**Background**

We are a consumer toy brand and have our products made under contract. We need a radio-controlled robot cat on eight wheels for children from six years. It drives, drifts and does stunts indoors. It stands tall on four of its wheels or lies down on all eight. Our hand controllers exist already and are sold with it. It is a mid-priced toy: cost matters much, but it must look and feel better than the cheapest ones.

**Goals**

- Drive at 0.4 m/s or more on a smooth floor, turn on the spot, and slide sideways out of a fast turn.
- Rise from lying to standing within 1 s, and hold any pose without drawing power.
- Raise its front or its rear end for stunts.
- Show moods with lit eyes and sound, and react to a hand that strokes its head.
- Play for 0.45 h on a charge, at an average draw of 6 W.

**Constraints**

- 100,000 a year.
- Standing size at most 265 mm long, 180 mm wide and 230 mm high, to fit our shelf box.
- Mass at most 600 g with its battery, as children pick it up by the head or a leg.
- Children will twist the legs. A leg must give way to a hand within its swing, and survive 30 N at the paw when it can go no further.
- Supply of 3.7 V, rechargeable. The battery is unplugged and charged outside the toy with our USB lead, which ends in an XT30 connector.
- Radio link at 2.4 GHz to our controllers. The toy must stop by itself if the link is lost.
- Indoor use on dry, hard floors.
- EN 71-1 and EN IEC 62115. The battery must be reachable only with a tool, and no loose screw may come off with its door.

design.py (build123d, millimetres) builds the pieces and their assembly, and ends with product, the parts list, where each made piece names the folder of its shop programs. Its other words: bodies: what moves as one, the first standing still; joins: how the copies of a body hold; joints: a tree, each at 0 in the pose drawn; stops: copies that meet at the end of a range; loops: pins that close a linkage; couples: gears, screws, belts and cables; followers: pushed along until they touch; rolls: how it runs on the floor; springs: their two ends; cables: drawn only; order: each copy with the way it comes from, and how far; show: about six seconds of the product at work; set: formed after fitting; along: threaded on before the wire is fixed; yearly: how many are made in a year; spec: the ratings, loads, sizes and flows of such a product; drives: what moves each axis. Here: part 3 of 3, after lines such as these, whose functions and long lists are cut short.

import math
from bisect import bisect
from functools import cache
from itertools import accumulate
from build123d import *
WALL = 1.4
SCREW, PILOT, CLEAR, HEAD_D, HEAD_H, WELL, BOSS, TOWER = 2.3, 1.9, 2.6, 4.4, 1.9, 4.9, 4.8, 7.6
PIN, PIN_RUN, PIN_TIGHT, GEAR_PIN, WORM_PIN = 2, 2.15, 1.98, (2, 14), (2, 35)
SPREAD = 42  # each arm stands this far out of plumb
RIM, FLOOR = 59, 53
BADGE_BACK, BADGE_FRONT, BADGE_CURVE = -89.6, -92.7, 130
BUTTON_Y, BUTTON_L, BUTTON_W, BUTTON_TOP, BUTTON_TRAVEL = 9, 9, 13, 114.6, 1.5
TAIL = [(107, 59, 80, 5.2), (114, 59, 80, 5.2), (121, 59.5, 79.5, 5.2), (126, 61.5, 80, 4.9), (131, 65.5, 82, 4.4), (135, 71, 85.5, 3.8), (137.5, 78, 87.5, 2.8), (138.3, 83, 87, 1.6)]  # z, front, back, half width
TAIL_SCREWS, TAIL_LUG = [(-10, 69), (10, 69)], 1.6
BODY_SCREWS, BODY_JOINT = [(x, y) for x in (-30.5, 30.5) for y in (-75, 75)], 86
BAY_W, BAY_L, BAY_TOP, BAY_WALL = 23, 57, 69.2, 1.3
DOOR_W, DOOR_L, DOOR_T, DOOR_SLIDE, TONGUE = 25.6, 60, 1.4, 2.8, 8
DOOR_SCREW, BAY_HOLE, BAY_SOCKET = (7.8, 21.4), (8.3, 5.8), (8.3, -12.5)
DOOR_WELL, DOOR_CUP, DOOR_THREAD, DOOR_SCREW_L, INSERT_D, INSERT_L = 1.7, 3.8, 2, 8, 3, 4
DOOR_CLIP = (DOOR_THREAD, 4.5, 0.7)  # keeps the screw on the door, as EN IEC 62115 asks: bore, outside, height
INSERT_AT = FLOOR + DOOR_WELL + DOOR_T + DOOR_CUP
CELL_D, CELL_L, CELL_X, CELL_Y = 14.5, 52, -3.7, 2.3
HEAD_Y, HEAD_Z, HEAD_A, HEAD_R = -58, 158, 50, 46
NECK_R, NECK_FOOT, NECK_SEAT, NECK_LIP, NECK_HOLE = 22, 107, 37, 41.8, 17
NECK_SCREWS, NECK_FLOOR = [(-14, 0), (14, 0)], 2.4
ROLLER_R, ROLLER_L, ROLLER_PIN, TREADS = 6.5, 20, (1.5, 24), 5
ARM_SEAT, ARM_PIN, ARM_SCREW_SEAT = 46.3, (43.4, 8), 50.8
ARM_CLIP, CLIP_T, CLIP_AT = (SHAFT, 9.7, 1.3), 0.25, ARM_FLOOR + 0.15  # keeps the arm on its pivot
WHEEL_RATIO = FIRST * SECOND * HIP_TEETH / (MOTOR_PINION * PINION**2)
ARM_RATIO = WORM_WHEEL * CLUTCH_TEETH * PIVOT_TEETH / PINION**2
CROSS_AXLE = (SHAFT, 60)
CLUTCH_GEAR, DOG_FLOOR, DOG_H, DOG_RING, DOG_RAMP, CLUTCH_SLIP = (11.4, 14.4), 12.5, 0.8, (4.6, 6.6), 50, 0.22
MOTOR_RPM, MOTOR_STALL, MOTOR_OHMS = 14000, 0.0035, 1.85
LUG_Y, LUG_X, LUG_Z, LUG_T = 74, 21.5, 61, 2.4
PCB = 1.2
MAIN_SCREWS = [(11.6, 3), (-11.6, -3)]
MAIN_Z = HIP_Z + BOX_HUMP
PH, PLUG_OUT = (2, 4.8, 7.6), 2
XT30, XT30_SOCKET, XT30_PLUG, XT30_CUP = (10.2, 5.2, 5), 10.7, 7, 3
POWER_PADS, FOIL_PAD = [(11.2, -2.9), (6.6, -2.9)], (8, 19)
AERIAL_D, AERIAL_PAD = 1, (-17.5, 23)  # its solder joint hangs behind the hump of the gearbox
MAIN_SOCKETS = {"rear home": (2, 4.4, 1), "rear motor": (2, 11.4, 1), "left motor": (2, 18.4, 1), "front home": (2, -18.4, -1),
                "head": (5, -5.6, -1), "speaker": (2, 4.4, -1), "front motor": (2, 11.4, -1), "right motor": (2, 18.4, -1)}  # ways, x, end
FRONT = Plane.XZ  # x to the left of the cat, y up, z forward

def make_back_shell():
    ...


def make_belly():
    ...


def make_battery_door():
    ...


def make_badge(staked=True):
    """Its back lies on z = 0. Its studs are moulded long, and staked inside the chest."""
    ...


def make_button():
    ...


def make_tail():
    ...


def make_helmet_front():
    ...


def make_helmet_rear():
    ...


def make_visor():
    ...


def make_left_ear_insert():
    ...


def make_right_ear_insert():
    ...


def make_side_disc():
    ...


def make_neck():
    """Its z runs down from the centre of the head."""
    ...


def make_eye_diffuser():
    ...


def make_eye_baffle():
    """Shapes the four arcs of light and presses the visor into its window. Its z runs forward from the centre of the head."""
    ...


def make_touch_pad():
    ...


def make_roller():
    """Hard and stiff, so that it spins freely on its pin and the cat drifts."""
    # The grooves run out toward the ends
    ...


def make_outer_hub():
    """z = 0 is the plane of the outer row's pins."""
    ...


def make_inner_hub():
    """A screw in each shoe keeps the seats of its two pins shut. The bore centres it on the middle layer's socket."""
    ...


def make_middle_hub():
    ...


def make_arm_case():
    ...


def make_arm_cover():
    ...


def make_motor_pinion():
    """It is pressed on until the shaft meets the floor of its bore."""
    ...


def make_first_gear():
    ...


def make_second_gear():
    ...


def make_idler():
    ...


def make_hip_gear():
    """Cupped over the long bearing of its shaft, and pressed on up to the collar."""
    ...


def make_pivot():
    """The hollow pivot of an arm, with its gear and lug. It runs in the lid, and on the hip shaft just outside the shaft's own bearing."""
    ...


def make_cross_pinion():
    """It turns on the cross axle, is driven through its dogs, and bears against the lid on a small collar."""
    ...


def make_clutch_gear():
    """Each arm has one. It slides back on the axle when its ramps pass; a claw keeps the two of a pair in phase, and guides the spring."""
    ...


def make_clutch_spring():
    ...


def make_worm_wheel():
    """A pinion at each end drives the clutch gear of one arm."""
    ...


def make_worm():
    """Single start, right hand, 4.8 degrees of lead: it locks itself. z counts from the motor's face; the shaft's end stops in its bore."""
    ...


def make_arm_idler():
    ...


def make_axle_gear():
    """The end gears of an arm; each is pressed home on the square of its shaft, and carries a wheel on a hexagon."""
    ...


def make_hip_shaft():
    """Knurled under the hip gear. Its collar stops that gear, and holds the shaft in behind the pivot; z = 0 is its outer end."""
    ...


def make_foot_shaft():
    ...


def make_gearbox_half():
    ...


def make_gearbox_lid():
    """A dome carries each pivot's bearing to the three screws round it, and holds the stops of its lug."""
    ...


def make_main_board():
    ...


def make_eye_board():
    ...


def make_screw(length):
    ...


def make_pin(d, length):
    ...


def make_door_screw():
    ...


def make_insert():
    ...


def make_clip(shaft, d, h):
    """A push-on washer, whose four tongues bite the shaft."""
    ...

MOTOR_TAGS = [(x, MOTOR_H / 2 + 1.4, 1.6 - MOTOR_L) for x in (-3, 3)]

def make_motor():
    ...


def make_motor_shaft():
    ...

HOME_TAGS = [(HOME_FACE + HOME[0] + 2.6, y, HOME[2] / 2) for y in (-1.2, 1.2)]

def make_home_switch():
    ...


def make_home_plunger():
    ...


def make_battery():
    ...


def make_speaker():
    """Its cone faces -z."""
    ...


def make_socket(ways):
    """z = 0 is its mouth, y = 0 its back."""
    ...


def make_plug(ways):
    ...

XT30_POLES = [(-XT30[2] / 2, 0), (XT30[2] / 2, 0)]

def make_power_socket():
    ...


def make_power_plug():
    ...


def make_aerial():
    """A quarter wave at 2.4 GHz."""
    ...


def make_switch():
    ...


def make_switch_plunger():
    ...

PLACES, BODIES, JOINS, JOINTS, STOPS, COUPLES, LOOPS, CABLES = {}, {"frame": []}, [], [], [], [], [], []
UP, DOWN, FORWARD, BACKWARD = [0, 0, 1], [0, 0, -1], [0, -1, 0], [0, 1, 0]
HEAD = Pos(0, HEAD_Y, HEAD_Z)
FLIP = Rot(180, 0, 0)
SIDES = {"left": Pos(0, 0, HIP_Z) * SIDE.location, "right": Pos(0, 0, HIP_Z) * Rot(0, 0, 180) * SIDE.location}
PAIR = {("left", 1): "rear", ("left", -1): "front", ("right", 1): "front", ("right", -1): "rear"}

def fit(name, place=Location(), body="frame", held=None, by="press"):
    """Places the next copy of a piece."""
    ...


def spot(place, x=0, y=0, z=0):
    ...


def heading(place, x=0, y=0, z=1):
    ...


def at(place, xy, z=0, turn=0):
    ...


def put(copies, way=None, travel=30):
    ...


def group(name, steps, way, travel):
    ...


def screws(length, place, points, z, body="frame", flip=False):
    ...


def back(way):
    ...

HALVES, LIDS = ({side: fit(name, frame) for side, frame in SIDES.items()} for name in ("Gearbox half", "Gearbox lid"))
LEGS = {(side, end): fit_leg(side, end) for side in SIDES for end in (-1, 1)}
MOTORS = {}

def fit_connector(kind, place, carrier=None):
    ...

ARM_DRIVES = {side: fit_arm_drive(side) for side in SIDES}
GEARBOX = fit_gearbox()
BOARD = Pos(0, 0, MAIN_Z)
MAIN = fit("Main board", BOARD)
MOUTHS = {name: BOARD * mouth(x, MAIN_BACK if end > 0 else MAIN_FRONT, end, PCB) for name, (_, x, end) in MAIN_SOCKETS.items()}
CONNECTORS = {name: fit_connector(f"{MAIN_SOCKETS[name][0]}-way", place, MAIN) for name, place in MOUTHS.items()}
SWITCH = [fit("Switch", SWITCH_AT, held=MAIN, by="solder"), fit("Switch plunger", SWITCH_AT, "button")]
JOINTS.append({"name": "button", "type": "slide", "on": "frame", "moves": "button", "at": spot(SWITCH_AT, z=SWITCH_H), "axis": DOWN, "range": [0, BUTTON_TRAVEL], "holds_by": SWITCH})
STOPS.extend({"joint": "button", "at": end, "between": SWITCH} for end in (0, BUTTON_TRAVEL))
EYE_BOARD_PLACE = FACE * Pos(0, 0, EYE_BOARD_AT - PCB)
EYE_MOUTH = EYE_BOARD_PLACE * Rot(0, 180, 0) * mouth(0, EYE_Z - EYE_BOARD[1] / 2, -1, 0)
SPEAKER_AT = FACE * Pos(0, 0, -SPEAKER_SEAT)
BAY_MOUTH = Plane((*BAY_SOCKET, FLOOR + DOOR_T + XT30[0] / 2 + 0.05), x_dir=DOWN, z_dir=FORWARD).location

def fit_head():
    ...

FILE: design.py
def fit_body():
    world, belly, shell = Location(), fit("Belly"), fit("Back shell")
    lugs = [(x, y) for x in (-LUG_X, LUG_X) for y in (-LUG_Y, LUG_Y)]
    steps = [put(belly), put(fit("Insert", at(world, DOOR_SCREW, INSERT_AT) * FLIP, held=belly), DOWN, 12)]
    steps += [*group("gearbox", GEARBOX, UP, 40), put(screws(8, world, lugs, LUG_Z + LUG_T), UP, 50)]
    steps += group("main board", [put(MAIN), put([socket for socket, _ in CONNECTORS.values()], UP, 10), put(SWITCH, UP, 10),
                                  put(fit("Aerial", at(BOARD, AERIAL_PAD, PCB), held=MAIN, by="solder"), UP, 15), put(fit("Button", body="button", held=SWITCH[1]), UP, 10)], UP, 20)
    steps.append(put(screws(6, BOARD, MAIN_SCREWS, PCB), UP, 25))
    steps += [{"put": [CONNECTORS[name][1] for name, row in MAIN_SOCKETS.items() if row[2] == end], "path": [[0, end * 5.2, 0], [0, 0, 15]]} for end in (1, -1)]
    top = [put(shell), put(fit("Badge", Pos(0, BADGE_BACK, 0) * FRONT.location, held=shell, by="stake"), FORWARD, 12),
           {"put": [fit("Tail")], "path": [[0, 0, -13], [0, -9, -14], [0, 0, -60]]}, put(screws(8, world, TAIL_SCREWS, TAIL[0][0], flip=True), DOWN, 60)]
    top += [*group("head", fit_head(), UP, 30), put(screws(8, Pos(0, HEAD_Y, 0), NECK_SCREWS, NECK_FOOT - NECK_FLOOR, flip=True), DOWN, 60)]
    steps += [*group("back", top, UP, 65), put(screws(8, world, BODY_SCREWS, BODY_JOINT - WALL, flip=True), DOWN, 35)]
    steps += [step for leg in LEGS.values() for step in leg["steps"]]
    socket, plug = fit_connector("Power", BAY_MOUTH)
    steps += [put(fit("Battery", Pos(CELL_X, CELL_Y, BAY_TOP - CELL_D / 2 - 0.05) * Rot(90, 0, 0)), DOWN, 25)]
    steps += group("battery lead", [put(socket), put(plug, FORWARD, 8)], DOWN, 15)
    screw = fit("Door screw", at(world, DOOR_SCREW, FLOOR + DOOR_WELL) * FLIP)
    clip = fit("Door clip", at(world, DOOR_SCREW, INSERT_AT - DOOR_CLIP[2] - 0.1), held=screw, by="clamp")
    steps += [put(clip, DOWN, 12), {"put": [fit("Battery door", Pos(0, 0, FLOOR))], "path": [[0, DOOR_SLIDE - 0.1, 0], [0, 0, -10]]}]
    return [*steps, put(screw, DOWN, 12)]


ORDER = fit_body()


def wire(colour, *points, d=1):
    """Each point is a place, or a place and the way that the wire runs there."""
    CABLES.append({"d": d, "finish": f"{colour} plastic", "through": [["frame", *p] if isinstance(p, tuple) else ["frame", p] for p in points]})


def terminal(place, ways, k):
    """Where the core of pin k + 1 leaves a plug."""
    return spot(place, PH[0] * (k - (ways - 1) / 2), PH[1] / 2, PLUG_OUT)


def into_plug(name, k, *way):
    """The last points of a lead to the main board. Each of way is across, outward and up from its terminal, with the direction there."""
    ways, _, end = MAIN_SOCKETS[name]
    x, y, z = terminal(MOUTHS[name], ways, k)
    return [([x + u, y + end * v, z + w], [a, end * b, c]) for (u, v, w), (a, b, c) in (*way, ((0, 0, 0), FORWARD))]


def up_the_neck(name, k, way):
    """Over the worm box, through the neck, and over a loop in the helmet that pays out when the back is lifted off."""
    ways, middle, _ = MAIN_SOCKETS[name]
    x, start, z = terminal(MOUTHS[name], ways, k)
    across = 0.6 * middle + 0.65 * (x - middle)
    return [([x, start, z], FORWARD), ([(x + across) / 2, HEAD_Y + 8, z + 2.8], FORWARD), ([across, HEAD_Y, NECK_FOOT + 1], UP), ([across, HEAD_Y, HEAD_Z + 14], UP),
            ([across, HEAD_Y + way * 5, HEAD_Z + 20], [0, way, 0]), ([across, HEAD_Y + way * 10, HEAD_Z + 10], DOWN)]


# Rails: the cell gives 3.7 V and 8 A through an XT30 pair, 20 AWG leads and a resettable fuse to two MOSFETs that the button switches.
# VM, 8 A from Q1, feeds four H bridges of AO3400A and AO3401A (4 A; a motor stalls at 2 A).
# VL, 1 A from Q18, feeds the speaker's amplifier and a step-up converter that works down to 2 V.
# 5 V, 400 mA from that converter feeds the eye board, and a regulator whose 3.0 V, 250 mA feeds controller, radio and sound memory.
# Rear motor: Q2 to Q5. Left motor: Q6 to Q9. Front motor: Q10 to Q13. Right motor: Q14 to Q17; each by a 24 AWG pair, and each with a shunt
# by which the controller cuts a motor that has stalled for half a second, and rests it for two. Home switches: a pair each to the controller.
# Speaker: U6, by a pair through the neck. Eye LEDs and touch chip: a five-core loom through the neck, pin to like pin.
# Touch foil: one wire to the eye board. The button cuts every drive.
ACROSS = [1, 0, 0]
for k, colour in enumerate(("red", "black")):
    for side, end in (("left", 1), ("right", -1)):
        pair, lane = PAIR[side, 1], 1.2 * (k if end > 0 else 1 - k)
        tag = spot(MOTORS[f"{pair} motor"]["place"], *MOTOR_TAGS[1 - k])
        wire(colour, (tag, UP), ([tag[0] / 2, tag[1] - end, MAIN_Z - 4], UP), *into_plug(f"{pair} motor", k, ((-4, 4 + lane, -1.4), ACROSS)))
        tag = spot(MOTORS[f"{side} motor"]["place"], *MOTOR_TAGS[1 - k])
        wire(colour, (tag, [0, end, 0.5]), *into_plug(f"{side} motor", k, ((-4, lane - 4.6, -6), ACROSS), ((0, 0.6, -6.2), BACKWARD), ((0, 3.6, -3.1), UP), ((0, 0.6, 0), FORWARD)))
        cradle = ARM_DRIVES[side]["cradle"]
        tag = spot(cradle, *HOME_TAGS[k])
        wire(colour, (tag, heading(cradle, 1, 0, 0)), ([tag[0], tag[1] - end * 4, tag[2] + 7], UP), ([tag[0], tag[1] + end, MAIN_Z], UP),
             *into_plug(f"{pair} home", k, ((end * 5, 4.4 + lane, 2.4), [-end, 0, 0])), d=0.8)
    # The cell's socket hangs on a loop of slack in the bay
    (x, y), pad_at = BAY_HOLE, POWER_PADS[k]
    x += 1 - 2 * k
    wire(colour, (spot(BAY_MOUTH, *XT30_POLES[k], -XT30_SOCKET - XT30_CUP), BACKWARD), ([x, y + 6, FLOOR + 4.6], BACKWARD), ([x, y + 10.8, FLOOR + 9.4], UP),
         ([x, y + 6, BAY_TOP - 2], FORWARD), ([x, y, BAY_TOP + 4], UP), ([*pad_at, MAIN_Z - 7], UP), ([*pad_at, MAIN_Z], UP), d=1.5)
    x, y, z = spot(BAY_MOUTH, *XT30_POLES[k], XT30_PLUG + XT30_CUP)
    wire(colour, ([x, y, z], FORWARD), ([x - 5, CELL_Y - CELL_L / 2 - 3.7, z + 1], back(ACROSS)), [CELL_X, CELL_Y - CELL_L / 2 - 0.5, z + 2], d=1.5)
    wire(colour, *up_the_neck("speaker", k, 1), (spot(SPEAKER_AT, 4 * k - 2, -9.4, 3.8), BACKWARD), d=0.8)

# The eye board's socket faces the other way, so the loom makes a half twist in the helmet
for k, colour in enumerate(("red", "black", "yellow", "green", "white")):
    x, y, z = terminal(EYE_MOUTH, 5, k)
    wire(colour, *up_the_neck("head", k, -1), ([-1.5, HEAD_Y - 10 + 1.2 * (k - 2), HEAD_Z - 4], DOWN), ([x, y + 8, z - 2], DOWN), ([x, y + 4, z - 7], FORWARD), ([x, y, z - 2], UP), ([x, y, z], UP), d=0.8)
wire("white", (spot(EYE_BOARD_PLACE, *FOIL_PAD, 0), BACKWARD), (spot(HEAD, 7, -12, 32), UP), (spot(HEAD, 6, -11, 42.2), UP), d=0.8)

GREY, VIOLET, LILAC, MAGENTA, NATURAL, DARK = (f"{c} plastic" for c in ("#c9cdd6", "#a44ad8", "#ab88c8", "#d63cdc", "#f2efe6", "#4a4c52"))
POM = "acetal (POM)"
MADE = {"Back shell": ("ABS", GREY), "Belly": ("ABS", GREY), "Battery door": ("ABS", GREY), "Badge": ("PC", "#8d249c plastic"), "Button": ("ABS", GREY), "Tail": ("TPU", MAGENTA),
        "Helmet front": ("ABS", GREY), "Helmet rear": ("ABS", GREY), "Neck": ("ABS", GREY), "Visor": ("PC", "#d000d0 clear"), "Side disc": ("PC", "#a04cc0 plastic"),
        "Left ear insert": ("PC", MAGENTA), "Right ear insert": ("PC", MAGENTA), "Eye baffle": ("ABS", "#72097c plastic"), "Eye diffuser": ("PC", "#ff1cff plastic"),
        "Roller": ("PP", VIOLET), "Outer hub": ("ABS", LILAC), "Middle hub": ("ABS", LILAC), "Inner hub": ("ABS", LILAC), "Arm case": ("ABS", GREY), "Arm cover": ("ABS", GREY),
        "Gearbox half": ("ABS", DARK), "Gearbox lid": ("ABS", DARK),
        **{name: (POM, NATURAL) for name in ("Motor pinion", "Second gear", "Idler", "Pivot", "Clutch gear", "Worm", "Arm idler")},
        **{name: ("PA6", "#e6dcc0 plastic") for name in ("First gear", "Hip gear", "Worm wheel", "Axle gear", "Cross pinion")},
        "Hip shaft": ("cold-heading steel C10C", "nickel"), "Foot shaft": ("cold-heading steel C10C", "nickel"),
        "Clutch spring": ("spring steel", "steel"), "Main board": ("FR4", "#1c6b3a plastic"), "Eye board": ("FR4", "#1c6b3a plastic")}
MOTOR = "130-size brushed DC motor 3.7 V, 14000 rpm, 3.5 mN m and 2 A at stall, with a knurled shaft and suppression capacitors"
PUSH = "latching push switch 8 x 8, 30 V 0.1 A"
DETECTOR = "spring-return detector switch 8 x 6 x 3, 5 V 10 mA"
BOUGHT = {**{f"Screw {n}": {"bought": f"TAPPING {SCREW}x{n}"} for n in (6, 8, 10)},
          **{f"{name} pin": {"bought": f"ISO2338 {d}x{length}"} for name, (d, length) in (("Roller", ROLLER_PIN), ("Worm wheel", WORM_PIN), ("Gear", GEAR_PIN), ("Arm", (PIN, ARM_PIN[1])))},
          "Cross axle": {"bought": "ISO2338 {}x{}".format(*CROSS_AXLE)}, "Door screw": {"bought": f"ISO7045 M{DOOR_THREAD}x{DOOR_SCREW_L}"}, "Insert": {"bought": f"INSERT M{DOOR_THREAD}x{INSERT_L}"},
          **{f"{name} clip": {"bought": f"push-on retaining clip for a {size[0]} mm shaft", "material": "spring steel", "finish": "blackened steel", "grams": grams, "flexible": True}
             for name, size, grams in (("Arm", ARM_CLIP, 0.13), ("Door", DOOR_CLIP, 0.03))},
          "Motor": {"bought": MOTOR, "material": "steel", "finish": "zinc steel", "grams": 14}, "Motor shaft": {"bought": MOTOR, "material": "steel", "finish": "steel", "grams": 0.9},
          "Battery": {"bought": "lithium-ion battery 14500, 3.7 V 800 mAh 10 C, with 10 A protection circuit, thermistor and 20 AWG lead", "finish": "#2a62c8 plastic", "grams": 21},
          "Speaker": {"bought": "speaker 27 mm, 8 ohm 0.5 W", "material": "steel", "finish": "black plastic", "grams": 5},
          "Touch pad": {"bought": "self-adhesive copper foil tape 20 x 14", "material": "copper", "finish": "copper", "grams": 0.2},
          "Switch": {"bought": PUSH, "finish": "black plastic", "grams": 0.7}, "Switch plunger": {"bought": PUSH, "finish": "white plastic", "grams": 0.1},
          "Aerial": {"bought": f"tinned copper wire {AERIAL_D} mm, 31 long", "material": "copper", "finish": "steel", "grams": 0.2},
          "Home switch": {"bought": DETECTOR, "finish": "black plastic", "grams": 0.2}, "Home plunger": {"bought": DETECTOR, "finish": "white plastic", "grams": 0.04},
          **{f"{ways}-way {part}": {"bought": f"JST PH {part}, {ways} ways, 2 A", "material": "PA6", "finish": "white plastic", "grams": 0.08 * ways} for ways in (2, 5) for part in ("socket", "plug")},
          **{f"Power {part}": {"bought": f"XT30 {part}, 2 poles, 15 A", "material": "PA6", "finish": "#e8c020 plastic", "grams": 0.9} for part in ("socket", "plug")}}


def drive(joint, motor, ratio, efficiency, rated, slip=math.inf):
    """The peak is the motor's stall, or the slip of the clutches; the speed is that at a quarter of stall. The efficiency is that of greased gears."""
    return {"joint": joint, "by": MOTORS[motor]["by"], "rated": rated, "peak": round(min(MOTOR_STALL * ratio * efficiency, slip), 3), "speed": round(0.75 * 6 * MOTOR_RPM / ratio), "brake": False}


def pose(seconds, front=SPREAD, rear=SPREAD, wheels=0):
    return {"move": {"front left arm": SPREAD - front, "rear left arm": rear - SPREAD, **{f"front {side} hip shaft": wheels for side in SIDES}}, "seconds": seconds}


product = {
    "name": "Eight-wheeled stunt robot cat",
    "yearly": 100000,
    "pieces": {**{name: {"folder": name.lower().replace(" ", "_"), "material": material, "finish": finish, **({"set": True} if name == "Badge" else {})}
                  for name, (material, finish) in MADE.items()}, **BOUGHT},
    "bodies": BODIES,
    "joins": JOINS,
    "joints": JOINTS,
    "stops": STOPS,
    "couples": COUPLES,
    "followers": [d["follower"] for d in ARM_DRIVES.values()],
    "loops": LOOPS,
    "springs": [{"copy": d["spring"], "from": d["seats"][0], "to": d["seats"][1]} for d in ARM_DRIVES.values()],
    # A pair of arms swings between two stops, and finds its stance by the home switch. It takes 0.14 N m to stand and 0.24 to get up.
    # Its motor would stall at 0.64, so the clutches click first. Its rating is for the seconds of a swing; then the worm holds it.
    "drives": [*[drive(f"{pair} left arm", f"{pair} motor", ARM_RATIO, 0.27, 0.3, 2 * CLUTCH_SLIP) for pair in ("front", "rear")],
               *[drive(f"front {side} hip shaft", f"{side} motor", WHEEL_RATIO, 0.48, 0.03) for side in SIDES]],
    "rolls": {"along": FORWARD, "wheels": [[LEGS["left", 1]["foot"], *LEGS["left", 1]["rollers"]]], "driven_by": LEGS["left", 1]["foot"]},
    "cables": CABLES,
    "order": ORDER,
    "show": [{"move": {"button": BUTTON_TRAVEL}, "seconds": 0.2}, {"light": True, "seconds": 0.2}, pose(0.8, wheels=360), pose(1.1, front=140, wheels=360),
             pose(0.5, front=100, wheels=360), pose(0.7, wheels=360), pose(1.1, rear=140, wheels=260), pose(1.1, wheels=360), pose(0.8)],
    "spec": {"size": [160, 240, 200], "grams": 600, "volts": 3.7, "watts": 6, "run_hours": 0.45},
}

if __name__ == "__main__":
    def copies(name, piece):
        return [place * piece for place in PLACES[name]]

    assembly = Compound(children=[
        *copies("Back shell", make_back_shell()),  # Back shell
        *copies("Belly", make_belly()),  # Belly
        *copies("Battery door", make_battery_door()),  # Battery door
        *copies("Badge", make_badge()),  # Badge
        *copies("Button", make_button()),  # Button
        *copies("Tail", make_tail()),  # Tail
        *copies("Helmet front", make_helmet_front()),  # Helmet front
        *copies("Helmet rear", make_helmet_rear()),  # Helmet rear
        *copies("Neck", make_neck()),  # Neck
        *copies("Visor", make_visor()),  # Visor
        *copies("Side disc", make_side_disc()),  # Side disc
        *copies("Left ear insert", make_left_ear_insert()),  # Left ear insert
        *copies("Right ear insert", make_right_ear_insert()),  # Right ear insert
        *copies("Eye baffle", make_eye_baffle()),  # Eye baffle
        *copies("Eye diffuser", make_eye_diffuser()),  # Eye diffuser
        *copies("Roller", make_roller()),  # Roller
        *copies("Outer hub", make_outer_hub()),  # Outer hub
        *copies("Middle hub", make_middle_hub()),  # Middle hub
        *copies("Inner hub", make_inner_hub()),  # Inner hub
        *copies("Arm case", make_arm_case()),  # Arm case
        *copies("Arm cover", make_arm_cover()),  # Arm cover
        *copies("Gearbox half", make_gearbox_half()),  # Gearbox half
        *copies("Gearbox lid", make_gearbox_lid()),  # Gearbox lid
        *copies("Motor pinion", make_motor_pinion()),  # Motor pinion
        *copies("Second gear", make_second_gear()),  # Second gear
        *copies("Idler", make_idler()),  # Idler
        *copies("Pivot", make_pivot()),  # Pivot
        *copies("Clutch gear", make_clutch_gear()),  # Clutch gear
        *copies("Worm", make_worm()),  # Worm
        *copies("Arm idler", make_arm_idler()),  # Arm idler
        *copies("First gear", make_first_gear()),  # First gear
        *copies("Hip gear", make_hip_gear()),  # Hip gear
        *copies("Worm wheel", make_worm_wheel()),  # Worm wheel
        *copies("Axle gear", make_axle_gear()),  # Axle gear
        *copies("Cross pinion", make_cross_pinion()),  # Cross pinion
        *copies("Hip shaft", make_hip_shaft()),  # Hip shaft
        *copies("Foot shaft", make_foot_shaft()),  # Foot shaft
        *copies("Clutch spring", make_clutch_spring()),  # Clutch spring
        *copies("Main board", make_main_board()),  # Main board
        *copies("Eye board", make_eye_board()),  # Eye board
        *copies("Screw 6", make_screw(6)),  # Screw 6
        *copies("Screw 8", make_screw(8)),  # Screw 8
        *copies("Screw 10", make_screw(10)),  # Screw 10
        *copies("Roller pin", make_pin(*ROLLER_PIN)),  # Roller pin
        *copies("Worm wheel pin", make_pin(*WORM_PIN)),  # Worm wheel pin
        *copies("Cross axle", make_pin(*CROSS_AXLE)),  # Cross axle
        *copies("Gear pin", make_pin(*GEAR_PIN)),  # Gear pin
        *copies("Arm pin", make_pin(PIN, ARM_PIN[1])),  # Arm pin
        *copies("Door screw", make_door_screw()),  # Door screw
        *copies("Insert", make_insert()),  # Insert
        *copies("Arm clip", make_clip(*ARM_CLIP)),  # Arm clip
        *copies("Door clip", make_clip(*DOOR_CLIP)),  # Door clip
        *copies("Motor", make_motor()),  # Motor
        *copies("Motor shaft", make_motor_shaft()),  # Motor shaft
        *copies("Battery", make_battery()),  # Battery
        *copies("Speaker", make_speaker()),  # Speaker
        *copies("Touch pad", make_touch_pad()),  # Touch pad
        *copies("Switch", make_switch()),  # Switch
        *copies("Switch plunger", make_switch_plunger()),  # Switch plunger
        *copies("Home switch", make_home_switch()),  # Home switch
        *copies("Home plunger", make_home_plunger()),  # Home plunger
        *copies("Aerial", make_aerial()),  # Aerial
        *copies("2-way socket", make_socket(2)),  # 2-way socket
        *copies("2-way plug", make_plug(2)),  # 2-way plug
        *copies("5-way socket", make_socket(5)),  # 5-way socket
        *copies("5-way plug", make_plug(5)),  # 5-way plug
        *copies("Power socket", make_power_socket()),  # Power socket
        *copies("Power plug", make_power_plug()),  # Power plug
    ])
